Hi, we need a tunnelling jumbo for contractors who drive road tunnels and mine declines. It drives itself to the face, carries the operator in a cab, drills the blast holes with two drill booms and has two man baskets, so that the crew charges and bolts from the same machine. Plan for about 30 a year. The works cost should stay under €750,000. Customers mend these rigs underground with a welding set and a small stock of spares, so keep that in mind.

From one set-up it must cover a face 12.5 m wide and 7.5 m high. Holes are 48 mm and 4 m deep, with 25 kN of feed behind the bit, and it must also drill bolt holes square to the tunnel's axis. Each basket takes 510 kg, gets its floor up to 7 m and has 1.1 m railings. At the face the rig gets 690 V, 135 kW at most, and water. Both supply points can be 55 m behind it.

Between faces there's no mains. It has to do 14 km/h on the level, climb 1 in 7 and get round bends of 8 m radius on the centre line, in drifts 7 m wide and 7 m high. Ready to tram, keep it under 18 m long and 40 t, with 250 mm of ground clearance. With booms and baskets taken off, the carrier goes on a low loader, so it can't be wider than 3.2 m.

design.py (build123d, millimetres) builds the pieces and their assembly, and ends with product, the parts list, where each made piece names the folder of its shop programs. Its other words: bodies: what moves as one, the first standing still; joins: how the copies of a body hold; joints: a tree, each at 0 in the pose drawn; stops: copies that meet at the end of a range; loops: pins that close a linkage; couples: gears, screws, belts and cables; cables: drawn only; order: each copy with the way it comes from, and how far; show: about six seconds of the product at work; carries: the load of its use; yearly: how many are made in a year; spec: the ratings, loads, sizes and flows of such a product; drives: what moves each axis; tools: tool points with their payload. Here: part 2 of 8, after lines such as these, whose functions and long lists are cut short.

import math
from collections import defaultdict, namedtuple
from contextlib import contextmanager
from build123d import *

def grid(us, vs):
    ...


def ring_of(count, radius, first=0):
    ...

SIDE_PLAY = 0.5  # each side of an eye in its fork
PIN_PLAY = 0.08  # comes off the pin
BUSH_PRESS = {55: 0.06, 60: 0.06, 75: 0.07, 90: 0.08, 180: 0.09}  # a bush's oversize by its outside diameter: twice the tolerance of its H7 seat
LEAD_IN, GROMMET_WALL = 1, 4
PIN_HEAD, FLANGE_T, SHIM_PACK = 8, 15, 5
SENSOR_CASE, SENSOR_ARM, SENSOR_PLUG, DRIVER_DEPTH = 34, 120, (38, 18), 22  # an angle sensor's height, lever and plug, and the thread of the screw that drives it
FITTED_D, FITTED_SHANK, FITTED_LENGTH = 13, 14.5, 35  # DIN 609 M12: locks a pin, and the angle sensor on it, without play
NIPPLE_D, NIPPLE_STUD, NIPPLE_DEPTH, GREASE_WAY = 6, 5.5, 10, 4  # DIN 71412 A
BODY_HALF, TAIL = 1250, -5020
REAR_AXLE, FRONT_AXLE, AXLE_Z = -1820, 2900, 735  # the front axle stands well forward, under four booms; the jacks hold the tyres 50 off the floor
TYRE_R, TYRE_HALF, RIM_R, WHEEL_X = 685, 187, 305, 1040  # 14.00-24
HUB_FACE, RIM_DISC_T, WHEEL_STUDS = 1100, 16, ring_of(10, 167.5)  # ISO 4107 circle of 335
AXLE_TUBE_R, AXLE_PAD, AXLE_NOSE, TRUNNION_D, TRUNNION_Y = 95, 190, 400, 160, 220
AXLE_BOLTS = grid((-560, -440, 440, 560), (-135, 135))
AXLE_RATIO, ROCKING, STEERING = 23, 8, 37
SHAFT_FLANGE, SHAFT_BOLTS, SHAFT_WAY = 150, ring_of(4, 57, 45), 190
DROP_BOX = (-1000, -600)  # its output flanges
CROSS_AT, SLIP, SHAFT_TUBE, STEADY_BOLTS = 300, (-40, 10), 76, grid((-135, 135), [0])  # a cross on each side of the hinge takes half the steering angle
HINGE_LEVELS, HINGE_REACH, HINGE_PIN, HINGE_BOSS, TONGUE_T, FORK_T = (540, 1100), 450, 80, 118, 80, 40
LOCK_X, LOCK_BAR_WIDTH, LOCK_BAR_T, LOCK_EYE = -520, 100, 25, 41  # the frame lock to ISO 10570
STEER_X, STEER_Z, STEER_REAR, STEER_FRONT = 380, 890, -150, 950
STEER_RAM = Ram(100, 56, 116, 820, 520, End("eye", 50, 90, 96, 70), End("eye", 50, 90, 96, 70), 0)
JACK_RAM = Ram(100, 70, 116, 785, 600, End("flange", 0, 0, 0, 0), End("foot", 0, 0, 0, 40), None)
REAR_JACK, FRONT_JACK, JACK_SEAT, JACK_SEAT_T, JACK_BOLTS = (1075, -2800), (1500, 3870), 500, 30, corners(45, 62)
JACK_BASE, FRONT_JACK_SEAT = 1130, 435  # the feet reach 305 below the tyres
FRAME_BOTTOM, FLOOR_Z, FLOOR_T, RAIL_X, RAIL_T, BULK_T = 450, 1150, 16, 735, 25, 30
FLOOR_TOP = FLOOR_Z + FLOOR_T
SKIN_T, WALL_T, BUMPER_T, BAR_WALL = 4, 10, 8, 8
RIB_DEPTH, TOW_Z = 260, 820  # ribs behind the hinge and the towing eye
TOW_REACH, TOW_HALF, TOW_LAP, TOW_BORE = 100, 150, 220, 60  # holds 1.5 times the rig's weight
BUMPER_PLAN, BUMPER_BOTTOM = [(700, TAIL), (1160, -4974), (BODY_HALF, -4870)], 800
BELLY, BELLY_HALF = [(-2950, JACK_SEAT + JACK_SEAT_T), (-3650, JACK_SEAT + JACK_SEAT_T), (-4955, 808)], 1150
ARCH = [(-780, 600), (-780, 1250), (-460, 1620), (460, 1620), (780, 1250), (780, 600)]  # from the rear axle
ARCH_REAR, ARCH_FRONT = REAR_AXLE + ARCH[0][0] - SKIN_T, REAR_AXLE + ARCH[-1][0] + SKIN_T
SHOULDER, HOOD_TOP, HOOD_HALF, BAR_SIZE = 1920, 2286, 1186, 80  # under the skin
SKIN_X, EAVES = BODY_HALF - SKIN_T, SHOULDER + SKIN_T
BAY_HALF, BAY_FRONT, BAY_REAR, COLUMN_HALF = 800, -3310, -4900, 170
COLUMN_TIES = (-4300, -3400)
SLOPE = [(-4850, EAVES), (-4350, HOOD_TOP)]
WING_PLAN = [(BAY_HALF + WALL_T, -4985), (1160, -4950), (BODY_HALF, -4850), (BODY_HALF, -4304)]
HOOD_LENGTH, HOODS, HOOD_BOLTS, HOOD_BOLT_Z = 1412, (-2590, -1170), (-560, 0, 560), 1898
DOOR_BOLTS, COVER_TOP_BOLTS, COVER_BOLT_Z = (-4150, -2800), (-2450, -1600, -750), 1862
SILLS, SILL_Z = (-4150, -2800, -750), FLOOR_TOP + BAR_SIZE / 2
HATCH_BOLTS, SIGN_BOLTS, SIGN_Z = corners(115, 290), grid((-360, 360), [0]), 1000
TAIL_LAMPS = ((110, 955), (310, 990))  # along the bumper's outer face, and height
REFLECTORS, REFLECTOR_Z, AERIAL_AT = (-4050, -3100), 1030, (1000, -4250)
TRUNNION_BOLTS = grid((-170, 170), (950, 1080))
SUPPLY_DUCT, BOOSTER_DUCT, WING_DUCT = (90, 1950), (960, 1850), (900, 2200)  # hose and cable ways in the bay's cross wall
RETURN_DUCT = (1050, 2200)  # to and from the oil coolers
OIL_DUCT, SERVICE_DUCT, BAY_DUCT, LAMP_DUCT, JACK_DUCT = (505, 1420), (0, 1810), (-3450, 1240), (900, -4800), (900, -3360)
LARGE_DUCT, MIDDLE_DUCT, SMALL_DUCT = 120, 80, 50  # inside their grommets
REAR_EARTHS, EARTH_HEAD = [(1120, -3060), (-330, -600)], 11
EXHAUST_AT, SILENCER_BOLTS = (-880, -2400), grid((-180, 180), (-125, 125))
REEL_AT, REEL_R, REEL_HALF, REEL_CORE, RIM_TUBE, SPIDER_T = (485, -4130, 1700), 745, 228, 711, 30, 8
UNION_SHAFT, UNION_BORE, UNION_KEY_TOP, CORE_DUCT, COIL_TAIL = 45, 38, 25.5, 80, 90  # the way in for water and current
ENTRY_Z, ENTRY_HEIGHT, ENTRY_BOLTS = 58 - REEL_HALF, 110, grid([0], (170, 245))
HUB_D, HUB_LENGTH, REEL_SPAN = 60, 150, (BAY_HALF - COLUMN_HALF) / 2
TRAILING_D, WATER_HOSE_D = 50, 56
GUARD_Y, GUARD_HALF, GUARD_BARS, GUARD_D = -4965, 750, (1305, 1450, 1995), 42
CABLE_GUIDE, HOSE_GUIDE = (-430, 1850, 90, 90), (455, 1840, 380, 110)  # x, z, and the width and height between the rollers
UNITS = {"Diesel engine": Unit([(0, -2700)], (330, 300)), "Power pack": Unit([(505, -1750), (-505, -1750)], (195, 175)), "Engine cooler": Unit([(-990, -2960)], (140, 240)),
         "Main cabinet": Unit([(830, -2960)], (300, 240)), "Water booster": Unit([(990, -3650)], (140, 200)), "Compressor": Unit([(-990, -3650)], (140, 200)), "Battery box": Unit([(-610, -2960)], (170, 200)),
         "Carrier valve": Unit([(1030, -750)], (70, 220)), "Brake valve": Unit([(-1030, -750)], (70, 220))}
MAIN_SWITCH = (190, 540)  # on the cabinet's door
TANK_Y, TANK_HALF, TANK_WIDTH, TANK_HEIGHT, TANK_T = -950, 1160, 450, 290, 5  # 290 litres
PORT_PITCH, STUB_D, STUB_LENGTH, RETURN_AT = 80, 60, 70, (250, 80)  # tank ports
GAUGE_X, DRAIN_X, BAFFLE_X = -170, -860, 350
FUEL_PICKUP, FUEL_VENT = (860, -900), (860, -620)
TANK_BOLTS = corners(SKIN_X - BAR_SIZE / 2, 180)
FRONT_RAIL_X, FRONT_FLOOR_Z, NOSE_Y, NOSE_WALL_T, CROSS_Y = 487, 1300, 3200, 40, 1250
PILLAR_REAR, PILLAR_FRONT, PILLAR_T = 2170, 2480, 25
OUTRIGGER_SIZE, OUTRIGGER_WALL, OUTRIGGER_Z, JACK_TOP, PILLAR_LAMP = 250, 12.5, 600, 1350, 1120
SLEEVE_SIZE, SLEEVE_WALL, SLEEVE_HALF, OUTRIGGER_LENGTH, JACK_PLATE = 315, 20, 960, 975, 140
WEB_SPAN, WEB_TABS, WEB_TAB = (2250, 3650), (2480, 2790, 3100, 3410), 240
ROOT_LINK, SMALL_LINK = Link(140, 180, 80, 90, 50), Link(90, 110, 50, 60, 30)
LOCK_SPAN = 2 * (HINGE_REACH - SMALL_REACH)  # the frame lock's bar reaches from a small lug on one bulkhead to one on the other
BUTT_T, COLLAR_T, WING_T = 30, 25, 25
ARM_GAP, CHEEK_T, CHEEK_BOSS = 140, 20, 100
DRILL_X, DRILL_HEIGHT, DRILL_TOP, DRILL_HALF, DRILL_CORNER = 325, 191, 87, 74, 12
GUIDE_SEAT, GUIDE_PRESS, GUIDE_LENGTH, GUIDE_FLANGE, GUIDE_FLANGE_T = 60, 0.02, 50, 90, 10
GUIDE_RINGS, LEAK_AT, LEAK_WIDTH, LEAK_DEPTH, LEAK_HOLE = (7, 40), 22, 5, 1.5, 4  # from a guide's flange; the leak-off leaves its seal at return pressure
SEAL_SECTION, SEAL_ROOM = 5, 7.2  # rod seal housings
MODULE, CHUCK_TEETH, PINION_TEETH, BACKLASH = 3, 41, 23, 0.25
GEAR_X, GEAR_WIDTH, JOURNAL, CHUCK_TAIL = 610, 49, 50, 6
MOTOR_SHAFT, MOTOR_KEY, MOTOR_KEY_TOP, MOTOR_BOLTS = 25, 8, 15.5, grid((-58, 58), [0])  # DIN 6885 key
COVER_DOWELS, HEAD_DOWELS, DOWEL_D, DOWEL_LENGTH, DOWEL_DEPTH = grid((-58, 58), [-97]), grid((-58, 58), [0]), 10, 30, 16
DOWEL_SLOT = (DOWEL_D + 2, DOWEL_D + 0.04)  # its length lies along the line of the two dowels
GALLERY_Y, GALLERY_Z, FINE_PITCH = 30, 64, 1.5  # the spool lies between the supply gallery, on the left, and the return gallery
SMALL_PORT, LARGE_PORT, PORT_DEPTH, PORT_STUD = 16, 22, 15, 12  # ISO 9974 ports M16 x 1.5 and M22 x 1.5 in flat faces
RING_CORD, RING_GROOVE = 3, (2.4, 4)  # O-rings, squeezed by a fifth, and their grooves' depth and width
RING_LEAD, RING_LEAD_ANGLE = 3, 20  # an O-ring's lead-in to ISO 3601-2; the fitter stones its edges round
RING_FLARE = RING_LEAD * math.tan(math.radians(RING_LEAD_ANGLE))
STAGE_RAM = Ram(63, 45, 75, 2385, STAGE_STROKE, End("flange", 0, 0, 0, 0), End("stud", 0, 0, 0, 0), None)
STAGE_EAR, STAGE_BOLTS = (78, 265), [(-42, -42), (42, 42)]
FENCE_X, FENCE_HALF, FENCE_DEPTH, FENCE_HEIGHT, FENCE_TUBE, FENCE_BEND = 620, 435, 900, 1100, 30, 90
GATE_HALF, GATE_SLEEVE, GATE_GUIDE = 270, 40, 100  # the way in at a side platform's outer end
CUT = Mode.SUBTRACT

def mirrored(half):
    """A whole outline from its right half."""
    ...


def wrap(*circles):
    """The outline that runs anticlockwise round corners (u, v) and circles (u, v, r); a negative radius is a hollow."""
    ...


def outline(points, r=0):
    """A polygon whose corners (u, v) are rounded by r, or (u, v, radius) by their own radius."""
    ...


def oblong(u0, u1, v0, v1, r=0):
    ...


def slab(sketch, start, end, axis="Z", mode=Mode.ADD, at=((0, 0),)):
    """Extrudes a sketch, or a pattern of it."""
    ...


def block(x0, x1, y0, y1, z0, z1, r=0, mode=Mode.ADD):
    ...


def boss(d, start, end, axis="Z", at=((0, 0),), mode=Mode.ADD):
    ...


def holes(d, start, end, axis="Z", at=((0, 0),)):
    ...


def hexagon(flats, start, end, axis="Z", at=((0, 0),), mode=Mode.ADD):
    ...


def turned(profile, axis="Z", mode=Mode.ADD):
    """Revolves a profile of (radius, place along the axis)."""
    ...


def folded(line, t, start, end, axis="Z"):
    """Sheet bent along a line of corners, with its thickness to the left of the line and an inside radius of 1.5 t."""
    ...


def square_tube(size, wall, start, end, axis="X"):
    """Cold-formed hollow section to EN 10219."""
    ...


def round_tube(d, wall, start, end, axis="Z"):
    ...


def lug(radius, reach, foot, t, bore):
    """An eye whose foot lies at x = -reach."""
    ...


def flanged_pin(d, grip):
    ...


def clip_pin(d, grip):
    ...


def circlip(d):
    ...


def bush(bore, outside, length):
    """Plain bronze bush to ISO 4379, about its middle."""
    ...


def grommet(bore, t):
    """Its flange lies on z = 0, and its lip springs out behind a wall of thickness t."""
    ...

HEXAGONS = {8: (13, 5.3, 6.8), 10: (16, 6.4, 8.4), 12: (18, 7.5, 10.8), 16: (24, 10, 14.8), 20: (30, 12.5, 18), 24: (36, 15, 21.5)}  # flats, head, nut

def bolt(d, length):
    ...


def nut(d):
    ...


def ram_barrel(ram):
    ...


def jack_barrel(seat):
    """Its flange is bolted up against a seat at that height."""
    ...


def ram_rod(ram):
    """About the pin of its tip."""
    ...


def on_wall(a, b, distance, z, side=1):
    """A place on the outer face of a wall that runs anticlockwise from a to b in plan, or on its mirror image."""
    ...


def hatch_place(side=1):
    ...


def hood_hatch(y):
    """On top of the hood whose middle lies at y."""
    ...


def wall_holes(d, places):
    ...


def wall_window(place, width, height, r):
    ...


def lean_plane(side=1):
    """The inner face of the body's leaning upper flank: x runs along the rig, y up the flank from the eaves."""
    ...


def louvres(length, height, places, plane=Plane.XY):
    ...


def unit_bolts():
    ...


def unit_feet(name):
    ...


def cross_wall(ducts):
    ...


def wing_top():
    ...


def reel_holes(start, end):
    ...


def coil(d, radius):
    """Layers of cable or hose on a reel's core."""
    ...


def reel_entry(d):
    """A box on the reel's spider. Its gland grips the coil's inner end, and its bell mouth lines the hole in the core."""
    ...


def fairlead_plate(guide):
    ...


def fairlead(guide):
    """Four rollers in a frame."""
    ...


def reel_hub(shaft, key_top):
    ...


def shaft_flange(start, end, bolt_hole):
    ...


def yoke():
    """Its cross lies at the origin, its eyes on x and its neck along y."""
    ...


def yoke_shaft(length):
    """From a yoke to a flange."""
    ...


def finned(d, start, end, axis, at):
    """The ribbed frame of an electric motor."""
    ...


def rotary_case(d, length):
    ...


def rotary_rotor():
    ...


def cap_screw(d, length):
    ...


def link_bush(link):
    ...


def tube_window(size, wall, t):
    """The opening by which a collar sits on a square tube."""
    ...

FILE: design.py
def drill_block(start, end, bottom=DRILL_HEIGHT, top=DRILL_TOP):
    slab(outline(mirrored([(DRILL_HALF, -bottom), (DRILL_HALF, top, DRILL_CORNER)])), start, end, "X")


def oil_port(thread, face, floor, axis, place):
    """A fine thread in a face, whose tapping drill goes on to floor."""
    holes(thread, *sorted((face, face + math.copysign(PORT_DEPTH, floor - face))), axis, [place])
    holes(thread - FINE_PITCH, *sorted((face, floor)), axis, [place])


def bore_chamfer(d, x, inward, z=0):
    """Chamfers a bore along x, for an O-ring to pass."""
    with Locations(Location((x + inward * LEAD_IN / 2, 0, z), (0, 90 * inward, 0))):
        Cone(d / 2 + LEAD_IN, d / 2, LEAD_IN, mode=CUT)


def ring_lead_in(d, x, inward):
    """The cone that squeezes an O-ring into a bore along x."""
    end = x + inward * RING_LEAD
    turned([(0, x), (d / 2 + RING_FLARE, x), (d / 2, end), (0, end)], "X", CUT)


def dowel_seats(x, places):
    """In a block that slips onto two dowels at its face x: a reamed hole places it, and a slot keeps it from turning."""
    holes(DOWEL_D, x, x + DOWEL_DEPTH, "X", places[:1])
    with BuildSketch() as slot:
        SlotOverall(*DOWEL_SLOT)
    slab(slot.sketch, x, x + DOWEL_DEPTH, "X", CUT, places[1:])


def ring_groove(r, middle, size=RING_GROOVE):
    """The corners of a groove in an outside of radius r."""
    deep, wide = size
    return [(r, middle - wide / 2), (r - deep, middle - wide / 2), (r - deep, middle + wide / 2), (r, middle + wide / 2)]


def o_ring(bore):
    Torus((bore + RING_CORD) / 2, RING_CORD / 2)


def gear_room(teeth):
    return MODULE * (teeth + 2) + 4


def piston_guide(bore):
    """It is pressed into the cylinder, and the side rods clamp its flange."""
    r, seat, rim = bore / 2, (GUIDE_SEAT + GUIDE_PRESS) / 2, GUIDE_FLANGE / 2 - 0.03
    turned([(r, SEAL_ROOM - GUIDE_FLANGE_T), (r + SEAL_SECTION, SEAL_ROOM - GUIDE_FLANGE_T), (r + SEAL_SECTION, -GUIDE_FLANGE_T), (rim - LEAD_IN, -GUIDE_FLANGE_T), (rim, LEAD_IN - GUIDE_FLANGE_T), (rim, 0), (seat, 0),
            *ring_groove(seat, GUIDE_RINGS[0]), *ring_groove(seat, LEAK_AT, (LEAK_DEPTH, LEAK_WIDTH)), *ring_groove(seat, GUIDE_RINGS[1]),
            (seat, GUIDE_LENGTH - LEAD_IN), (seat - LEAD_IN, GUIDE_LENGTH), (r, GUIDE_LENGTH)])
    holes(bore + 2 * LEAK_DEPTH, LEAK_AT - LEAK_WIDTH / 2, LEAK_AT + LEAK_WIDTH / 2)
    holes(LEAK_HOLE, -GUIDE_SEAT, GUIDE_SEAT, "Y", [(0, LEAK_AT)])


def rod_seal(d):
    """A U-cup whose lips press on rod and housing."""
    r, back = d / 2, d / 2 + SEAL_SECTION
    turned([(r + 0.2, 0), (back - 0.2, 0), (back + 0.3, 7), (back - 1.2, 7), (r + SEAL_SECTION / 2, 3.5), (r + 1.2, 7), (r - 0.35, 7)])


def gear_shaft(teeth, journal, tail=0):
    """An involute spur gear, 20 degrees, between two journals; the rear one is longer by tail."""
    pitch, pressure = MODULE * teeth / 2, math.radians(20)
    base, root, tip = pitch * math.cos(pressure), pitch - 1.25 * MODULE, pitch + MODULE

    def flank(radius, tooth, side):
        roll = math.acos(min(base / radius, 1))
        half = (math.pi * MODULE / 2 - BACKLASH) / (2 * pitch) + math.tan(pressure) - pressure - math.tan(roll) + roll
        return Vector(radius, 0).rotate(Axis.Z, 360 * tooth / teeth + side * math.degrees(half))

    radii = [max(base, root) + (tip - max(base, root)) * share for share in (0, 0.1, 0.3, 0.6, 1)]
    with BuildSketch() as wheel:
        with BuildLine():
            for k in range(teeth):
                for side in (-1, 1):
                    Spline([flank(radius, k, side) for radius in radii])
                    if base > root:
                        Line(flank(root, k, side), flank(base, k, side))
                RadiusArc(flank(tip, k, -1), flank(tip, k, 1), -tip)
                RadiusArc(flank(root, k, 1), flank(root, k + 1, -1), -root)
        make_face()
    slab(wheel.sketch, -GEAR_WIDTH / 2, GEAR_WIDTH / 2)
    r, h = (journal - PIN_PLAY) / 2, GEAR_WIDTH / 2 + JOURNAL
    turned([(0, -h - tail), (r - LEAD_IN, -h - tail), (r, LEAD_IN - h - tail), (r, h - LEAD_IN), (r - LEAD_IN, h), (0, h)])


def stage_collar(size, wall, ears, flare=75):
    """A collar with an ear for each telescope cylinder that it carries: 1 on the left, -1 on the right."""
    half, (y, z) = size / 2 + 40, STAGE_EAR
    left, right = max(ears) * y + 66, min(ears) * y - 66
    block(-half, half, -half, half, 0, COLLAR_T, 30)
    slab(outline([(max(right - flare, -half), size / 2), (min(left + flare, half), size / 2), (left + 8, z + 66, 20), (right - 8, z + 66, 20)]), 0, COLLAR_T)
    tube_window(size, wall, COLLAR_T)


def gland_holes(ear):
    y, z = ear * STAGE_EAR[0], STAGE_EAR[1]
    holes(STAGE_RAM.rod + 5, 0, COLLAR_T, at=[(y, z)])
    holes(16, 0, COLLAR_T, at=[(y + u, z + v) for u, v in STAGE_BOLTS])


def fence_line(inset):
    half = FENCE_HALF - inset
    return [(-half, -FENCE_DEPTH, 0), (-half, -inset, 0), (half, -inset, 0), (half, -FENCE_DEPTH, 0)]


def gate_line():
    """A knee rail that ends at the way in."""
    return [*fence_line(FENCE_TUBE)[:2], (FENCE_TUBE / 2 - GATE_HALF, -FENCE_TUBE, 0)]


# ---- Pins, bushes and fasteners. Bolts are of class 10.9, and every bolt, nut and stud is set with threadlocker against the drills' shaking.


def make_bolt_m8x16():
    with BuildPart() as piece:
        bolt(8, 16)
    return piece.part


def make_bolt_m8x20():
    with BuildPart() as piece:
        bolt(8, 20)
    return piece.part


def make_bolt_m10x25():
    with BuildPart() as piece:
        bolt(10, 25)
    return piece.part


def make_bolt_m12x25():
    with BuildPart() as piece:
        bolt(12, 25)
    return piece.part


def make_bolt_m12x30():
    with BuildPart() as piece:
        bolt(12, 30)
    return piece.part


def make_bolt_m12x35():
    with BuildPart() as piece:
        bolt(12, 35)
    return piece.part


def make_bolt_m12x45():
    with BuildPart() as piece:
        bolt(12, 45)
    return piece.part


def make_bolt_m12x110():
    with BuildPart() as piece:
        bolt(12, 110)
    return piece.part


def make_bolt_m12x150():
    with BuildPart() as piece:
        bolt(12, 150)
    return piece.part


def make_bolt_m16x40():
    with BuildPart() as piece:
        bolt(16, 40)
    return piece.part


def make_bolt_m16x50():
    with BuildPart() as piece:
        bolt(16, 50)
    return piece.part


def make_bolt_m16x120():
    with BuildPart() as piece:
        bolt(16, 120)
    return piece.part


def make_bolt_m16x200():
    with BuildPart() as piece:
        bolt(16, 200)
    return piece.part


def make_bolt_m20x60():
    with BuildPart() as piece:
        bolt(20, 60)
    return piece.part


def make_bolt_m20x90():
    with BuildPart() as piece:
        bolt(20, 90)
    return piece.part


def make_fitted_bolt():
    with BuildPart() as piece:
        bolt(12, FITTED_LENGTH)
        boss(FITTED_D, -FITTED_SHANK, 0)
    return piece.part


def make_grease_nipple():
    with BuildPart() as piece:
        turned([(0, -NIPPLE_STUD), (NIPPLE_D / 2, -NIPPLE_STUD), (NIPPLE_D / 2, 3), (2.45, 4.4), (2.45, 5.8), (3.25, 6.8), (3.25, 7.9), (1.6, 10.5), (0, 10.5)])
        hexagon(7, 0, 3)
        holes(2.5, -NIPPLE_STUD, 3)  # its ball and spring are left off
    return piece.part


def make_bush_45x55x50():
    with BuildPart() as piece:
        bush(45, 55 + BUSH_PRESS[55], 50)
    return piece.part


def make_bush_50x60x90():
    with BuildPart() as piece:
        link_bush(SMALL_LINK)
    return piece.part


def make_bush_60x75x50():
    with BuildPart() as piece:
        bush(60, 75 + BUSH_PRESS[75], 50)
    return piece.part


def make_bush_65x75x50():
    with BuildPart() as piece:
        bush(65, 75 + BUSH_PRESS[75], 50)
    return piece.part


def make_bush_80x90x80():
    with BuildPart() as piece:
        bush(80, 90 + BUSH_PRESS[90], 80)
    return piece.part


def make_bush_80x90x140():
    with BuildPart() as piece:
        link_bush(ROOT_LINK)
    return piece.part


def make_bush_160x180x40():
    with BuildPart() as piece:
        bush(160, 180 + BUSH_PRESS[180], 40)
    return piece.part


def make_circlip_40():
    with BuildPart() as piece:
        circlip(40)
    return piece.part


def make_circlip_50():
    with BuildPart() as piece:
        circlip(50)
    return piece.part


def make_shim_pack_40():
    with BuildPart() as piece:
        round_tube(50, 5, 0, SHIM_PACK)
    return piece.part


def make_shim_pack_50():
    with BuildPart() as piece:
        round_tube(62, 6, 0, SHIM_PACK)
    return piece.part


def make_nut_m8():
    with BuildPart() as piece:
        nut(8)
    return piece.part


def make_nut_m12():
    with BuildPart() as piece:
        nut(12)
    return piece.part


def make_nut_m16():
    with BuildPart() as piece:
        nut(16)
    return piece.part


def make_nut_m20():
    with BuildPart() as piece:
        nut(20)
    return piece.part


def make_nut_m24():
    with BuildPart() as piece:
        nut(24)
    return piece.part


def make_pin_40x66():
    with BuildPart() as piece:
        clip_pin(40, 66)
    return piece.part


def make_pin_40x111():
    with BuildPart() as piece:
        clip_pin(40, 111)
    return piece.part


def make_pin_40x180():
    with BuildPart() as piece:
        clip_pin(40, 180)
    return piece.part


def make_pin_40x221():
    with BuildPart() as piece:
        clip_pin(40, 221)
    return piece.part


def make_pin_40x305():
    with BuildPart() as piece:
        clip_pin(40, 305)
    return piece.part


def make_pin_50x151():
    with BuildPart() as piece:
        clip_pin(50, 151)
    return piece.part


def make_pin_50x231():
    with BuildPart() as piece:
        clip_pin(50, 231)
    return piece.part


def make_pin_50x305():
    with BuildPart() as piece:
        clip_pin(50, 305)
    return piece.part


def make_pivot_pin_60x221():
    with BuildPart() as piece:
        flanged_pin(60, 221)
    return piece.part


def make_pivot_pin_80x161():
    with BuildPart() as piece:
        flanged_pin(80, 161)
    return piece.part


def make_pivot_pin_80x241():
    with BuildPart() as piece:
        flanged_pin(80, 241)
    return piece.part


def make_pivot_pin_80x341():
    with BuildPart() as piece:
        flanged_pin(80, 341)
    return piece.part


def make_pivot_pin_80x350():
    with BuildPart() as piece:
        flanged_pin(80, 350)
    return piece.part


def make_screw_m3x8():
    with BuildPart() as piece:
        cap_screw(3, 8)
    return piece.part


def make_screw_m4x12():
    with BuildPart() as piece:
        cap_screw(4, 12)
    return piece.part


def make_side_rod():
    with BuildPart() as piece:
        boss(16, -480, 0)
    return piece.part


# ---- Rear frame


def make_rear_rail():
    with BuildPart() as piece:
        stop = AXLE_Z + (RAIL_X + RAIL_T) * math.tan(math.radians(ROCKING)) + AXLE_TUBE_R / math.cos(math.radians(ROCKING))  # the rocking axle meets the notch
        notch = [(REAR_AXLE - 700, BELLY[0][1]), (REAR_AXLE - 230, stop, 120), (REAR_AXLE + 230, stop, 120), (REAR_AXLE + 740, FRAME_BOTTOM)]
        hump = [(ARCH_FRONT, FLOOR_Z), (ARCH_FRONT, 1270), (REAR_AXLE + 470, 1640), (REAR_AXLE - 470, 1640), (ARCH_REAR, 1270), (ARCH_REAR, FLOOR_Z)]
        slab(outline([BELLY[2], BELLY[1], *notch, (-HINGE_REACH, FRAME_BOTTOM), (-HINGE_REACH, FLOOR_Z), *hump, (BELLY[2][0], FLOOR_Z)]), 0, RAIL_T)
    return piece.part


def make_rear_bulkhead():
    with BuildPart() as piece:
        block(-RAIL_X, RAIL_X, FRAME_BOTTOM, FLOOR_Z, 0, BULK_T)
        holes(SHAFT_WAY, 0, BULK_T, at=[(0, AXLE_Z)])
    return piece.part


def make_axle_cross_plate():
    with BuildPart() as piece:
        slab(outline(mirrored([(300, 880), (RAIL_X, 930), (RAIL_X, FLOOR_Z)])), 0, BULK_T)
        holes(22, 0, BULK_T, at=TRUNNION_BOLTS)
    return piece.part


def make_trunnion_hanger():
    with BuildPart() as piece:
        slab(wrap((0, AXLE_Z, 135), (190, 930, 30), (190, 1100, 30), (-190, 1100, 30), (-190, 930, 30)), 0, FORK_T)
        holes(TRUNNION_D + 20, 0, FORK_T, at=[(0, AXLE_Z)])
        holes(20, 0, FORK_T, at=TRUNNION_BOLTS)
    return piece.part


def make_hinge_tongue():
    with BuildPart() as piece:
        lug(140, HINGE_REACH, 520, TONGUE_T, HINGE_BOSS + 0.1)
        holes(10, TONGUE_T - DRIVER_DEPTH, TONGUE_T, at=[(-SENSOR_ARM, 0)])
    return piece.part


def make_steering_lug():
    with BuildPart() as piece:
        lug(52, HINGE_REACH + STEER_REAR, 170, SMALL_LINK.lug_t, SMALL_LINK.pin)
    return piece.part


def make_hinge_boss():
    with BuildPart() as piece:
        bush(HINGE_PIN + 10, HINGE_BOSS, TONGUE_T)  # its welds are dressed flush
    return piece.part


def make_frame_lock_bar():
    """Stowed upright on the rear frame. Swung down and pinned to the front frame, it holds the frames straight for service and transport."""
    with BuildPart() as piece:
        eyes = grid((0, LOCK_SPAN), [0])
        slab(wrap(*[(*eye, LOCK_BAR_WIDTH / 2) for eye in eyes]), 0, LOCK_BAR_T)
        holes(LOCK_EYE, 0, LOCK_BAR_T, at=eyes)
    return piece.part


def make_rear_rib():
    with BuildPart() as piece:
        slab(outline(mirrored([(RAIL_X - 50, 0), (RAIL_X, 50), (RAIL_X, RIB_DEPTH)])), 0, RAIL_T)
    return piece.part


def make_towing_eye():
    """It passes through the bumper and is welded onto the rib between the rails."""
    with BuildPart() as piece:
        slab(wrap((-TOW_REACH, TOW_HALF), (-TOW_REACH - TOW_LAP, TOW_HALF), (-TOW_REACH - TOW_LAP, -TOW_HALF), (-TOW_REACH, -TOW_HALF), (0, 0, 85)), 0, FORK_T)
        holes(TOW_BORE, 0, FORK_T)
    return piece.part


def make_jack_gusset():
    with BuildPart() as piece:
        block(RAIL_X + RAIL_T, BELLY_HALF - WALL_T, JACK_SEAT + JACK_SEAT_T, FLOOR_Z, 0, WALL_T)
    return piece.part


def make_rear_floor():
    with BuildPart() as piece:
        flank = [(BODY_HALF, ARCH_REAR), (RAIL_X, ARCH_REAR), (RAIL_X, ARCH_FRONT), (BODY_HALF, ARCH_FRONT), (BODY_HALF, -HINGE_REACH)]
        slab(outline(mirrored([*[(*p, 20) for p in BUMPER_PLAN], *flank])), 0, FLOOR_T)
        slab(oblong(-268, 268, -590, 590, 20), 0, FLOOR_T, mode=CUT, at=grid((-REEL_AT[0], REEL_AT[0]), [REEL_AT[1]]))
        block(-225, 225, DROP_BOX[0] - 25, DROP_BOX[1] + 25, 0, FLOOR_T, 20, CUT)
        holes(16, 0, FLOOR_T, at=unit_bolts() + mirrored([FUEL_PICKUP]))
        holes(12, 0, FLOOR_T, at=mirrored([FUEL_VENT]))
        holes(10, 0, FLOOR_T, at=REAR_EARTHS)
        holes(SMALL_DUCT + 2 * GROMMET_WALL, 0, FLOOR_T, at=mirrored([LAMP_DUCT, JACK_DUCT]))
    return piece.part


def make_belly_plate():
    with BuildPart() as piece:
        folded(BELLY, BUMPER_T, -BELLY_HALF, BELLY_HALF, "X")
    return piece.part


def make_belly_cheek():
    with BuildPart() as piece:
        slab(outline([BELLY[2], BELLY[1], (ARCH_REAR - 46, BELLY[0][1]), (ARCH_REAR - 46, FLOOR_Z), (BELLY[2][0], FLOOR_Z)]), 0, WALL_T)
    return piece.part


def make_rear_jack_plate():
    with BuildPart() as piece:
        half = REAR_JACK[0] + JACK_RAM.tube / 2 + 37
        block(-half, half, -150, 150, 0, JACK_SEAT_T, 15)
        holes(JACK_RAM.tube + 4, 0, JACK_SEAT_T, at=grid((-REAR_JACK[0], REAR_JACK[0]), [0]))
        holes(16, 0, JACK_SEAT_T, at=[(side * REAR_JACK[0] + u, v) for side in (1, -1) for u, v in JACK_BOLTS])
    return piece.part


def make_bumper():
    with BuildPart() as piece:
        folded(mirrored([(BODY_HALF, ARCH_REAR), *BUMPER_PLAN[::-1]])[::-1], BUMPER_T, 660, FLOOR_Z)
        slab(outline([(TAIL - 10, 600), (-3700, 600), (-3700, 660), (-4780, BUMPER_BOTTOM), (TAIL - 10, BUMPER_BOTTOM)]), -BODY_HALF, BODY_HALF, "X", CUT)
        wall_holes(8, [on_wall(*BUMPER_PLAN[:2], *lamp, side) for lamp in TAIL_LAMPS for side in (1, -1)])
        holes(8, TAIL, TAIL + BUMPER_T, "Y", [(x, SIGN_Z) for x, _ in SIGN_BOLTS])
        block(-TOW_HALF - 1, TOW_HALF + 1, TAIL, TAIL + BUMPER_T, TOW_Z + RAIL_T - 1, TOW_Z + RAIL_T + FORK_T + 1, mode=CUT)
        holes(8, -BODY_HALF, BODY_HALF, "X", grid(REFLECTORS, [REFLECTOR_Z]))
    return piece.part


def make_wheel_arch():
    with BuildPart() as piece:
        folded(ARCH, SKIN_T, 0, SKIN_X - RAIL_X - RAIL_T, "X")
    return piece.part


def make_fuel_tank_shell():
    """The frame's rail and floor close it."""
    with BuildPart() as piece:
        half = (-HINGE_REACH - ARCH_FRONT) / 2 - 20
        folded([(-half, FLOOR_Z), (-half, 670), (half, 670), (half, FLOOR_Z)], TANK_T, 0, SKIN_X - RAIL_X - RAIL_T - WALL_T, "X")
    return piece.part


def make_fuel_tank_side():
    with BuildPart() as piece:
        half = (-HINGE_REACH - ARCH_FRONT) / 2 - 10
        slab(outline(mirrored([(half, 660, 20), (half, FLOOR_Z)])), 0, WALL_T)
        holes(25, 0, WALL_T, at=[(0, FLOOR_Z - 80)])
    return piece.part


def make_port_pad():
    """Welded all round behind a tank's wall, it gives the fittings a full thread."""
    with BuildPart() as piece:
        block(-35, PORT_PITCH + 30, -35, 35, 0, RAIL_T, 15)
        holes(24, 0, RAIL_T)
        holes(12, 0, RAIL_T, at=[(PORT_PITCH, 0)])
    return piece.part


# ---- Rear body


def make_bay_cross_wall():
    with BuildPart() as piece:
        cross_wall([SUPPLY_DUCT, BOOSTER_DUCT, RETURN_DUCT, *mirrored([WING_DUCT])])
    return piece.part


def make_hinge_cross_wall():
    with BuildPart() as piece:
        cross_wall([SERVICE_DUCT, *mirrored([OIL_DUCT])])
    return piece.part


def make_shoulder_bar():
    with BuildPart() as piece:
        square_tube(BAR_SIZE, BAR_WALL, -4800, -HINGE_REACH, "Y")
        middle = SHOULDER - BAR_SIZE / 2
        holes(8, -BAR_SIZE, BAR_SIZE, "X", [(y + v, HOOD_BOLT_Z - middle) for y in HOODS for v in HOOD_BOLTS] + grid(DOOR_BOLTS + COVER_TOP_BOLTS, [COVER_BOLT_Z - middle]))
        holes(8, 0, BAR_SIZE, at=[(0, TANK_Y + v) for _, v in TANK_BOLTS[:2]])
    return piece.part


def make_sill_block():
    with BuildPart() as piece:
        square_tube(BAR_SIZE, BAR_WALL, -60, 60, "Y")
        holes(8, -BAR_SIZE, BAR_SIZE, "X")
    return piece.part


def make_bay_wall():
    with BuildPart() as piece:
        slab(outline([(WING_PLAN[0][1] - 8, FLOOR_TOP), (BAY_FRONT, FLOOR_TOP), (BAY_FRONT, HOOD_TOP), (*SLOPE[1], 10), SLOPE[0], (SLOPE[0][0], SHOULDER), (WING_PLAN[0][1] - 8, SHOULDER)]), 0, WALL_T, "X")
        reel_holes(0, WALL_T)
    return piece.part


def make_tail_wing():
    with BuildPart() as piece:
        folded([(WING_PLAN[0][0] + 0.4, WING_PLAN[0][1] + 0.04), *WING_PLAN[1:]], SKIN_T, FLOOR_TOP, SHOULDER)
        wall_window(hatch_place(), 180, 520, 25)
        wall_holes(9, [hatch_place() * Pos(*p) for p in HATCH_BOLTS])
    return piece.part


def make_hatch_frame():
    with BuildPart() as piece:
        block(-135, 135, -310, 310, 0, BUMPER_T, 20)
        block(-97, 97, -267, 267, 0, BUMPER_T, 25, CUT)
        holes(8, 0, BUMPER_T, at=HATCH_BOLTS)
    return piece.part


def make_tail_hatch():
    with BuildPart() as piece:
        block(-140, 140, -320, 320, 0, SKIN_T, 30)
        holes(9, 0, SKIN_T, at=HATCH_BOLTS)
    return piece.part


def make_hood_hatch():
    with BuildPart() as piece:
        add(make_tail_hatch())
    return piece.part


def make_stop_hatch():
    with BuildPart() as piece:
        add(make_tail_hatch())
        holes(17.5, 0, SKIN_T, at=[(-55, 170)])
    return piece.part


def make_wing_shelf():
    with BuildPart() as piece:
        slab(outline([WING_PLAN[0], (*WING_PLAN[1], 10), WING_PLAN[2], (BODY_HALF - 20, SLOPE[0][0] + 20), (WING_PLAN[0][0], SLOPE[0][0] + 20)]), 0, SKIN_T)
    return piece.part


def make_right_wing_top():
    with BuildPart() as piece:
        wing_top()
        holes(17.5, HOOD_TOP, HOOD_TOP + SKIN_T, at=[AERIAL_AT])
    return piece.part


def make_left_wing_top():
    with BuildPart() as piece:
        wing_top()
        mirror(about=Plane.YZ, mode=Mode.REPLACE)
    return piece.part


def make_wing_flank():
    with BuildPart() as piece:
        height = math.hypot(SKIN_X - HOOD_HALF, HOOD_TOP - EAVES)
        slab(outline([(SLOPE[0][0], 0), (BAY_FRONT + 8, 0), (BAY_FRONT + 8, height), (SLOPE[1][0], height)]), 0, SKIN_T)
        louvres(240, 36, grid((-3820, -3520), (90, 170, 250)))
    return piece.part


def make_front_hood():
    with BuildPart() as piece:
        folded(mirrored([(SKIN_X, HOOD_BOLT_Z - 16), (SKIN_X, EAVES), (HOOD_HALF, HOOD_TOP)])[::-1], SKIN_T, -HOOD_LENGTH / 2, HOOD_LENGTH / 2, "Y")
        holes(9, -BODY_HALF, BODY_HALF, "X", grid(HOOD_BOLTS, [HOOD_BOLT_Z]))
        for side in (1, -1):
            louvres(340, 36, grid((-400, 0, 400), (75, 145, 215, 285)), lean_plane(side))
        wall_window(hood_hatch(0), 180, 520, 25)
        wall_holes(9, [hood_hatch(0) * Pos(*p) for p in HATCH_BOLTS])
    return piece.part


def make_rear_hood():
    with BuildPart() as piece:
        add(make_front_hood())
        x, y = EXHAUST_AT[0], EXHAUST_AT[1] - HOODS[0]
        holes(9, HOOD_TOP, HOOD_TOP + SKIN_T, at=[(x + u, y + v) for u, v in SILENCER_BOLTS])
        holes(120, HOOD_TOP, HOOD_TOP + SKIN_T, at=[(x + 280, y)])
    return piece.part


def make_side_door():
    with BuildPart() as piece:
        block(WING_PLAN[-1][1] + 4, ARCH_REAR - 16, FLOOR_TOP + 3, COVER_BOLT_Z + 16, 0, SKIN_T, 12)
        louvres(280, 44, grid((-3350, -3020), range(1330, 1751, 84)) + grid([-3680], (1330, 1414, 1750)))
        block(-3920, -3580, 1490, 1680, 0, SKIN_T, 20, CUT)
        holes(130, 0, SKIN_T, at=[(UNITS["Main cabinet"].places[0][1] + MAIN_SWITCH[0], FLOOR_TOP + MAIN_SWITCH[1])])  # a hand reaches the main switch
        holes(9, 0, SKIN_T, at=grid(DOOR_BOLTS, (SILL_Z, COVER_BOLT_Z)))
    return piece.part


def make_wheel_cover():
    with BuildPart() as piece:
        arch = [(REAR_AXLE + y, max(z, FLOOR_TOP + 3)) for y, z in ARCH[1:]]
        slab(outline([(ARCH_REAR - 10, ARCH[1][1]), *arch, (-HINGE_REACH, FLOOR_TOP + 3), (-HINGE_REACH, COVER_BOLT_Z + 16, 12), (ARCH_REAR - 10, COVER_BOLT_Z + 16, 12)]), 0, SKIN_T)
        louvres(300, 44, grid((-2180, -1820, -1460), [1760]))
        holes(9, 0, SKIN_T, at=[*grid(COVER_TOP_BOLTS, [COVER_BOLT_Z]), (SILLS[-1], SILL_Z)])
    return piece.part


def make_sign_plate():
    with BuildPart() as piece:
        block(-385, 385, -112, 112, 0, SKIN_T, 10)
        holes(9, 0, SKIN_T, at=SIGN_BOLTS)
    return piece.part


def make_column_wall():
    with BuildPart() as piece:
        slab(outline([(BAY_REAR + WALL_T, FLOOR_TOP), (BAY_FRONT, FLOOR_TOP), (BAY_FRONT, HOOD_TOP), (*SLOPE[1], 10), (BAY_REAR + WALL_T, SHOULDER)]), 0, WALL_T, "X")
        reel_holes(0, WALL_T)
    return piece.part


def make_column_face():
    with BuildPart() as piece:
        block(-COLUMN_HALF, COLUMN_HALF, FLOOR_TOP, SHOULDER, 0, WALL_T)
    return piece.part

def make_column_tie():
    with BuildPart() as piece:
        block(WALL_T - COLUMN_HALF, COLUMN_HALF - WALL_T, -30, 30, 0, WALL_T)
        holes(8, 0, WALL_T)
    return piece.part


def make_column_walkway():
    with BuildPart() as piece:
        folded([(BAY_REAR + WALL_T, SHOULDER), SLOPE[1], (BAY_FRONT + 8, HOOD_TOP)], SKIN_T, -COLUMN_HALF, COLUMN_HALF, "X")
        holes(9, HOOD_TOP, HOOD_TOP + SKIN_T, at=grid([0], COLUMN_TIES))
    return piece.part


def make_tail_ladder():
    with BuildPart() as piece:
        block(-150, 150, 1430, SHOULDER - 5, 0, 25, 20)
        slab(oblong(-120, 120, -98, 98, 10), 0, 25, mode=CUT, at=grid([0], (1560, 1786)))
    return piece.part


def make_guard_post():
    with BuildPart() as piece:
        square_tube(50, 6, FLOOR_TOP, GUARD_BARS[-1] + 35, "Z")
    return piece.part


def make_guard_bar():
    with BuildPart() as piece:
        round_tube(GUARD_D, 4, -GUARD_HALF, GUARD_HALF)
    return piece.part


def make_cable_guide_plate():
    with BuildPart() as piece:
        fairlead_plate(CABLE_GUIDE)
    return piece.part


def make_hose_guide_plate():
    with BuildPart() as piece:
        fairlead_plate(HOSE_GUIDE)
    return piece.part


def make_cable_fairlead():
    with BuildPart() as piece:
        fairlead(CABLE_GUIDE)
    return piece.part


def make_hose_fairlead():
    with BuildPart() as piece:
        fairlead(HOSE_GUIDE)
    return piece.part


# ---- Reels


def make_reel_core():
    with BuildPart() as piece:
        round_tube(REEL_CORE, 6, -REEL_HALF, REEL_HALF)
        holes(CORE_DUCT, 0, REEL_CORE, "Y", [(0, ENTRY_Z)])
    return piece.part


def make_reel_spider():
    with BuildPart() as piece:
        boss(2 * REEL_R - RIM_TUBE, 0, SPIDER_T)
        holes(2 * REEL_R - RIM_TUBE - 30, 0, SPIDER_T)
        boss(REEL_CORE + 40, 0, SPIDER_T)
        with Locations((0, 0, SPIDER_T / 2)), PolarLocations(REEL_R - 200, 10):
            Box(360, 36, SPIDER_T)
        holes(HUB_D + 0.1, 0, SPIDER_T)
        holes(160, 0, SPIDER_T, at=ring_of(5, 215, 90))
        holes(13.5, 0, SPIDER_T, at=[(x, -y) for x, y in ENTRY_BOLTS])
    return piece.part


def make_reel_rim():
    with BuildPart() as piece:
        Torus(REEL_R, RIM_TUBE / 2)
        Torus(REEL_R, RIM_TUBE / 2 - 3, mode=CUT)
    return piece.part


def make_reel_hub():
    with BuildPart() as piece:
        reel_hub(MOTOR_SHAFT, MOTOR_KEY_TOP)
    return piece.part


def make_union_hub():
    with BuildPart() as piece:
        reel_hub(UNION_SHAFT, UNION_KEY_TOP)
    return piece.part


def make_reel_bearing():
    with BuildPart() as piece:
        slab(wrap((*MOTOR_BOLTS[0], 18), (0, 0, 48), (*MOTOR_BOLTS[1], 18), (0, 0, 48)), 0, 24)
        boss(88, 24, 45)
        holes(HUB_D + 0.15, 3, 45)
        holes(2 * UNION_KEY_TOP + 2, 0, 3)
        holes(12, 0, 24, at=MOTOR_BOLTS)
    return piece.part


def make_slip_ring():
    with BuildPart() as piece:
        rotary_case(190, 105)
    return piece.part


def make_slip_ring_rotor():
    with BuildPart() as piece:
        rotary_rotor()
    return piece.part


def make_water_swivel():
    with BuildPart() as piece:
        rotary_case(84, 105)
    return piece.part


def make_water_swivel_rotor():
    with BuildPart() as piece:
        rotary_rotor()
    return piece.part


def make_cable_entry():
    with BuildPart() as piece:
        reel_entry(TRAILING_D)
    return piece.part


def make_hose_entry():
    with BuildPart() as piece:
        reel_entry(WATER_HOSE_D)
    return piece.part


def make_cable_coil():
    with BuildPart() as piece:
        coil(TRAILING_D, 560)
    return piece.part


def make_hose_coil():
    with BuildPart() as piece:
        coil(WATER_HOSE_D, 610)
    return piece.part


# ---- Running gear


def make_axle_housing():
    with BuildPart() as piece:
        half = [(185, 90), (AXLE_TUBE_R, 260), (AXLE_TUBE_R, 830), (190, 880), (190, 1000), (31, 1000), (31, 70), (150, 70)]
        turned([*half, *[(r, -x) for r, x in reversed(half)]], "X")
        turned([(0, 155), (95, 155), (95, TRUNNION_Y - SIDE_PLAY), (TRUNNION_D / 2 - 0.05, TRUNNION_Y - SIDE_PLAY), (TRUNNION_D / 2 - 0.05, TRUNNION_Y + FORK_T), (0, TRUNNION_Y + FORK_T)], "Y")
        mirror(about=Plane.XZ)
        boss(130, TRUNNION_Y, AXLE_NOSE - 21, "Y")
        holes(50.2, 140, AXLE_NOSE, "Y")
        for x in (-500, 500):
            block(x - 85, x + 85, -70, 70, 50, AXLE_PAD)
            block(x - 90, x + 90, -165, 165, AXLE_PAD - 30, AXLE_PAD, 20)
        holes(22, AXLE_PAD - 30, AXLE_PAD, at=AXLE_BOLTS)
    return piece.part


def make_axle_hubs():
    with BuildPart() as piece:
        # Crown wheel, half shafts and both planetary hubs turn as one
        half = [(30, 1000.5), (200, 1000.5), (200, HUB_FACE), (140, HUB_FACE), (140, 1195), (115, 1220), (0, 1220)]
        turned([*half, *[(r, -x) for r, x in reversed(half)]], "X")
        boss(280, -65, -38, "X")
        for side in (1, -1):
            boss(20, *sorted((side * HUB_FACE, side * (HUB_FACE + 45))), "X", WHEEL_STUDS)
    return piece.part


def make_axle_pinion():
    with BuildPart() as piece:
        turned([(0, 70), (22, 70), (37, 125), (37, 140), (25, 140), (25, AXLE_NOSE), (0, AXLE_NOSE)], "Y")
        shaft_flange(AXLE_NOSE - 20, AXLE_NOSE, 12)
    return piece.part


def make_tyre():
    with BuildPart() as piece:
        half = [(RIM_R, 127), (370, 160), (500, TYRE_HALF + 4, 200), (TYRE_R, TYRE_HALF - 17, 45)]
        turned([*half, *[(p[0], -p[1], *p[2:]) for p in reversed(half)]])
        for z, first in ((115, 0), (-115, 9)):
            with Locations((0, 0, z)), PolarLocations(TYRE_R, 20, first):
                Box(70, 60, 190, mode=CUT)
    return piece.part


def make_wheel_rim():
    with BuildPart() as piece:
        disc = HUB_FACE - WHEEL_X
        turned([(140.5, disc), (290, disc), (290, -140), (335, -155), (335, -143), (RIM_R, -127), (RIM_R, 127), (335, 143), (335, 155), (290, 140), (280, disc + RIM_DISC_T), (140.5, disc + RIM_DISC_T)])
        holes(22, disc, disc + RIM_DISC_T, at=WHEEL_STUDS)
    return piece.part


def make_rear_cardan_shaft():
    with BuildPart() as piece:
        length = DROP_BOX[0] - REAR_AXLE - AXLE_NOSE
        turned([(0, 0), (28, 0), (28, 70), (42, 85), (42, length - 85), (28, length - 70), (28, length), (0, length)], "Y")
        shaft_flange(0, 15, 13.5)
        shaft_flange(length - 15, length, 13.5)
    return piece.part


def make_centre_shaft_yoke():
    with BuildPart() as piece:
        yoke_shaft(-DROP_BOX[1] - CROSS_AT)
    return piece.part


def make_centre_shaft_cross():
    with BuildPart() as piece:
        Box(50, 44, 50)
        for axis in "XZ":
            boss(26, -66, 66, axis)
            boss(36, -41.8, 41.8, axis)
    return piece.part


def make_slip_sleeve_yoke():
    with BuildPart() as piece:
        yoke()
        turned([(0, 70), (25, 70), (25, 90), (SHAFT_TUBE / 2, 110), (SHAFT_TUBE / 2, CROSS_AT + 100), (0, CROSS_AT + 100)], "Y")
        hexagon(44.1, CROSS_AT - 70 + SLIP[0], CROSS_AT + 100, "Y", mode=CUT)
    return piece.part


def make_slip_stub_yoke():
    with BuildPart() as piece:
        yoke()
        hexagon(44, 70, CROSS_AT + 70, "Y")
    return piece.part


def make_shaft_support_bearing():
    with BuildPart() as piece:
        slab(wrap((*STEADY_BOLTS[0], 24), (0, 0, 60), (*STEADY_BOLTS[1], 24), (0, 0, 60)), -20, 0, "Y")
        boss(112, -36, -20, "Y")
        holes(SHAFT_TUBE + 0.1, -36, 0, "Y")
        holes(17.5, -20, 0, "Y", STEADY_BOLTS)
    return piece.part


def make_front_shaft_yoke():
    with BuildPart() as piece:
        yoke_shaft(FRONT_AXLE - AXLE_NOSE - CROSS_AT)
    return piece.part


def make_steering_cylinder_barrel():
    with BuildPart() as piece:
        ram_barrel(STEER_RAM)
    return piece.part


def make_steering_cylinder_rod():
    with BuildPart() as piece:
        ram_rod(STEER_RAM)
    return piece.part


def make_jack_barrel():
    with BuildPart() as piece:
        jack_barrel(JACK_SEAT)
    return piece.part


def make_front_jack_barrel():
    with BuildPart() as piece:
        jack_barrel(FRONT_JACK_SEAT)
    return piece.part


def make_jack_rod():
    with BuildPart() as piece:
        ram_rod(JACK_RAM)
        turned([(0, -45), (48, -45), (110, -18), (110, 0), (0, 0)], "X")
    return piece.part


# ---- Machinery


def make_diesel_engine():
    with BuildPart() as piece:
        unit_feet("Diesel engine")
        slab(outline(mirrored([(150, 20), (230, 200), (230, 420), (150, 520), (150, 800), (110, 880)]), 15), -400, 420, "Y")  # sump, block and head
        boss(500, 420, 500, "Y", [(0, 330)])  # flywheel housing
        boss(190, -450, -395, "Y", [(0, 330), (0, 620)])  # belt pulleys
        boss(90, -330, 330, "Y", [(-180, 700), (180, 700)])  # manifolds
        boss(190, 60, 240, "Y", [(-290, 700)])  # turbocharger
        boss(150, -400, -200, "Y", [(235, 490)])  # alternator
    return piece.part


def make_transmission():
    with BuildPart() as piece:
        bell, crank = UNITS["Diesel engine"].places[0][1] + 500, FLOOR_TOP + 330
        boss(480, bell, bell + 330, "Y", [(0, crank)])  # converter
        slab(oblong(-210, 210, crank - 260, crank + 230, 70), bell + 330, DROP_BOX[0] + 21, "Y")
        slab(wrap((0, AXLE_Z, 170), (0, crank, 205)), DROP_BOX[0] + 21, DROP_BOX[1] - 21, "Y")
        holes(60.2, *DROP_BOX, "Y", [(0, AXLE_Z)])
    return piece.part


def make_transmission_shaft():
    with BuildPart() as piece:
        boss(60, *DROP_BOX, "Y")
        shaft_flange(DROP_BOX[0], DROP_BOX[0] + 20.5, 12)
        shaft_flange(DROP_BOX[1] - 20.5, DROP_BOX[1], 12)
    return piece.part


def make_power_pack():
    with BuildPart() as piece:
        unit_feet("Power pack")
        block(-130, 130, -210, 210, 20, 110)
        finned(350, -250, 330, "Y", (0, 250))
        boss(356, -380, -250, "Y", [(0, 250)])  # fan cowl
        boss(400, 330, 360, "Y", [(0, 250)])
        boss(280, 360, 560, "Y", [(0, 250)])  # bell housing
        slab(oblong(-115, 115, 140, 380, 40), 560, 880, "Y")  # percussion pump
        slab(oblong(-90, 90, 165, 350, 30), 880, 1080, "Y")  # rotation pump
        block(-100, 100, -20, 200, 410, 520, 15)  # terminal box
    return piece.part


def make_engine_cooler():
    with BuildPart() as piece:
        unit_feet("Engine cooler")
        block(-100, 40, -300, 300, 20, 950, 10)
        boss(560, 40, 110, "X", [(0, 520)])
        holes(520, 70, 110, "X", [(0, 520)])
        boss(160, 70, 150, "X", [(0, 520)])
    return piece.part


def make_main_cabinet():
    with BuildPart() as piece:
        unit_feet("Main cabinet")
        block(-270, 260, -290, 290, 20, 1000, 8)
        slab(oblong(-270, 270, 95, 660, 10), 260, 280, "X")  # the door opens between sill and shoulder bar
        boss(70, 280, 325, "X", [MAIN_SWITCH])
    return piece.part


def make_water_booster():
    with BuildPart() as piece:
        unit_feet("Water booster")
        block(-105, 105, -240, 240, 20, 130, 30)
        boss(160, 130, 330, at=[(0, -100)])
        finned(240, 330, 650, "Z", (0, -100))
        boss(130, 130, 520, at=[(0, 140)])
    return piece.part


def make_compressor():
    with BuildPart() as piece:
        unit_feet("Compressor")
        block(-110, 110, -250, 250, 20, 260, 20)
        finned(220, -250, 60, "Y", (0, 355))
        boss(170, 260, 520, at=[(0, 160)])
    return piece.part


def make_battery_box():
    with BuildPart() as piece:
        unit_feet("Battery box")
        block(-135, 135, -270, 270, 20, 440, 10)
        block(-142, 142, -277, 277, 440, 480, 14)
    return piece.part


def make_carrier_valve():
    with BuildPart() as piece:
        unit_feet("Carrier valve")
        block(-45, 45, -240, 240, 0, 30)
        block(-80, 80, -180, 180, 20, 260, 6)
        slab(oblong(-20, 20, 110, 190, 5), 80, 125, "X", at=grid(range(-125, 126, 50), [0]))  # solenoids
    return piece.part


def make_brake_valve():
    with BuildPart() as piece:
        unit_feet("Brake valve")
        block(-45, 45, -240, 240, 0, 30)
        block(-80, 80, -180, 180, 20, 160, 6)
        boss(130, 160, 360, at=grid([0], (-10, 125)))  # accumulators
        boss(40, 160, 230, at=grid((-50, 0, 50), [-135]))  # solenoids
    return piece.part


def make_oil_tank_floor():
    with BuildPart() as piece:
        block(10 - SKIN_X, SKIN_X - 10, -TANK_WIDTH / 2 - 15, TANK_WIDTH / 2 + 15, 0, TANK_T, 15)
        holes(9, 0, TANK_T, at=TANK_BOLTS)
        holes(50, 0, TANK_T, at=[(x, 0) for x, _ in UNITS["Power pack"].places])  # suction ports
        holes(25, 0, TANK_T, at=[(DRAIN_X, 0)])
    return piece.part


def make_oil_tank_shell():
    with BuildPart() as piece:
        folded(mirrored([(TANK_WIDTH / 2, 0), (TANK_WIDTH / 2, TANK_HEIGHT)]), TANK_T, -TANK_HALF, TANK_HALF, "X")
        holes(25, TANK_HEIGHT - TANK_T, TANK_HEIGHT, at=grid((0, GAUGE_X), [0]))
        holes(13.5, TANK_HEIGHT - TANK_T, TANK_HEIGHT, at=[(PORT_PITCH, 0)])
        holes(50, -TANK_WIDTH, 0, "Y", [RETURN_AT])
    return piece.part


def make_tank_stub():
    with BuildPart() as piece:
        round_tube(STUB_D, 4, 0, STUB_LENGTH)
    return piece.part


def make_oil_tank_end():
    with BuildPart() as piece:
        slab(outline(mirrored([(TANK_WIDTH / 2 + 6, 0), (TANK_WIDTH / 2 + 6, TANK_HEIGHT + 6, 15)])), 0, TANK_T)
    return piece.part


def make_tank_baffle():
    """Stills the oil between the return and a suction port."""
    with BuildPart() as piece:
        half, top = TANK_WIDTH / 2 - TANK_T, TANK_HEIGHT - TANK_T
        slab(outline(mirrored([(half - 90, 0), (half, 90), (half, top - 50), (half - 50, top)])), 0, TANK_T)
        holes(70, 0, TANK_T, at=grid((-70, 70), [70]))
    return piece.part


def make_tank_breather():
    with BuildPart() as piece:
        turned([(0, -18), (6, -18), (6, 0), (18, 0), (18, 12), (40, 12), (40, 50, 8), (0, 50)])
    return piece.part


def make_filling_coupling():
    with BuildPart() as piece:
        turned([(0, -35), (12, -35), (12, 0), (34, 0), (34, 12, 3), (0, 12)])
    return piece.part


def make_level_gauge():
    with BuildPart() as piece:
        turned([(0, -250), (8, -250), (8, -35), (12, -35), (12, 0), (34, 0), (34, 28, 4), (0, 28)])
    return piece.part


def make_silencer():
    with BuildPart() as piece:
        with Locations((0, 0, 220)):
            Cylinder(100, 730, rotation=(0, 90, 0))
        fillet(piece.edges().filter_by(GeomType.CIRCLE), 30)
        for x in (-180, 180):
            block(x - 25, x + 25, -145, 145, 0, 6)
            block(x - 5, x + 5, -75, 75, 6, 170)
        boss(90, 10, 160, at=[(280, 0)])
        holes(80, -365, -250, "X", [(0, 220)])
        holes(9, 0, 6, at=SILENCER_BOLTS)
    return piece.part


def make_large_grommet():
    with BuildPart() as piece:
        grommet(LARGE_DUCT, WALL_T)
    return piece.part


def make_middle_grommet():
    with BuildPart() as piece:
        grommet(MIDDLE_DUCT, WALL_T)
    return piece.part


def make_small_grommet():
    with BuildPart() as piece:
        grommet(SMALL_DUCT, FLOOR_T)
    return piece.part


def make_earth_stud():
    with BuildPart() as piece:
        turned([(0, -WALL_T), (5, -WALL_T), (5, 0), (12, 0), (12, 4), (0, 4)])
        hexagon(HEXAGONS[10][0], 4, EARTH_HEAD)
    return piece.part


def make_tail_lamp():
    with BuildPart() as piece:
        block(-66, 66, -36, 36, 0, 10, 24)
        block(-56, 56, -27, 27, 10, 24, 20)
        boss(8, -12, 0)
    return piece.part


def make_side_reflector():
    with BuildPart() as piece:
        block(-55, 55, -55, 55, 0, 9, 10)
        boss(8, -12, 0)
    return piece.part


def make_aerial():
    with BuildPart() as piece:
        turned([(0, -26), (8, -26), (8, 0), (24, 0), (24, 12), (13, 20), (13, 110), (8, 120), (8, 370), (22, 380), (22, 450, 12), (0, 450)])
    return piece.part


def make_stop_button():
    with BuildPart() as piece:
        block(-30, 30, -30, 30, 0, 36, 6)
        turned([(0, -26), (8, -26), (8, 0), (11, 0), (11, 48), (20, 48), (20, 62, 7), (0, 62)])
    return piece.part


# ---- Front frame


def make_front_rail():
    with BuildPart() as piece:
        top = AXLE_Z + AXLE_PAD + BULK_T
        notch = [(FRONT_AXLE - 480, FRAME_BOTTOM), (FRONT_AXLE - 200, top), (FRONT_AXLE + 200, top), (NOSE_Y - 60, OUTRIGGER_Z), (NOSE_Y, OUTRIGGER_Z)]
        slab(outline([(HINGE_REACH + BULK_T, FRAME_BOTTOM), *notch, (NOSE_Y, FRONT_FLOOR_Z), (HINGE_REACH + BULK_T, FRONT_FLOOR_Z)]), 0, RAIL_T)
    return piece.part


def make_front_bulkhead():
    with BuildPart() as piece:
        block(-560, 560, FRAME_BOTTOM - 10, FRONT_FLOOR_Z, 0, BULK_T)
        holes(SHAFT_WAY, 0, BULK_T, at=[(0, AXLE_Z)])
        slab(oblong(-125, 125, -90, 130, 40), 0, BULK_T, mode=CUT, at=grid((-350, 350), [STEER_Z]))
        holes(16, 0, BULK_T, at=[(x, AXLE_Z) for x, _ in STEADY_BOLTS])
    return piece.part


def make_front_cross_plate():
    with BuildPart() as piece:
        block(-FRONT_RAIL_X, FRONT_RAIL_X, FRAME_BOTTOM + 30, FRONT_FLOOR_Z, 0, BULK_T)
        holes(SHAFT_WAY, 0, BULK_T, at=[(0, AXLE_Z)])
    return piece.part


def make_front_rib():
    with BuildPart() as piece:
        block(-FRONT_RAIL_X, FRONT_RAIL_X, 0, RIB_DEPTH, 0, RAIL_T)
    return piece.part


def make_outrigger_gusset():
    with BuildPart() as piece:
        root, tip, flat = NOSE_Y + NOSE_WALL_T, FRONT_JACK[1] - SLEEVE_SIZE / 2, SLEEVE_SIZE / 2 - 2 * SLEEVE_WALL
        slab(outline([(root, OUTRIGGER_Z), (tip, OUTRIGGER_Z - flat), (tip, OUTRIGGER_Z + flat), (root, FRONT_FLOOR_Z)]), 0, FORK_T)  # in line with a rail
    return piece.part


def make_pillar_web():
    """Backs a boom's lugs. Its tabs pass through the face, are welded from the front and are dressed flush."""
    with BuildPart() as piece:
        block(PILLAR_REAR + PILLAR_T, PILLAR_FRONT - PILLAR_T, *WEB_SPAN, 0, CHEEK_T)
        slab(oblong(PILLAR_FRONT - PILLAR_T, PILLAR_FRONT, -WEB_TAB / 2, WEB_TAB / 2), 0, CHEEK_T, at=grid([0], WEB_TABS))
    return piece.part
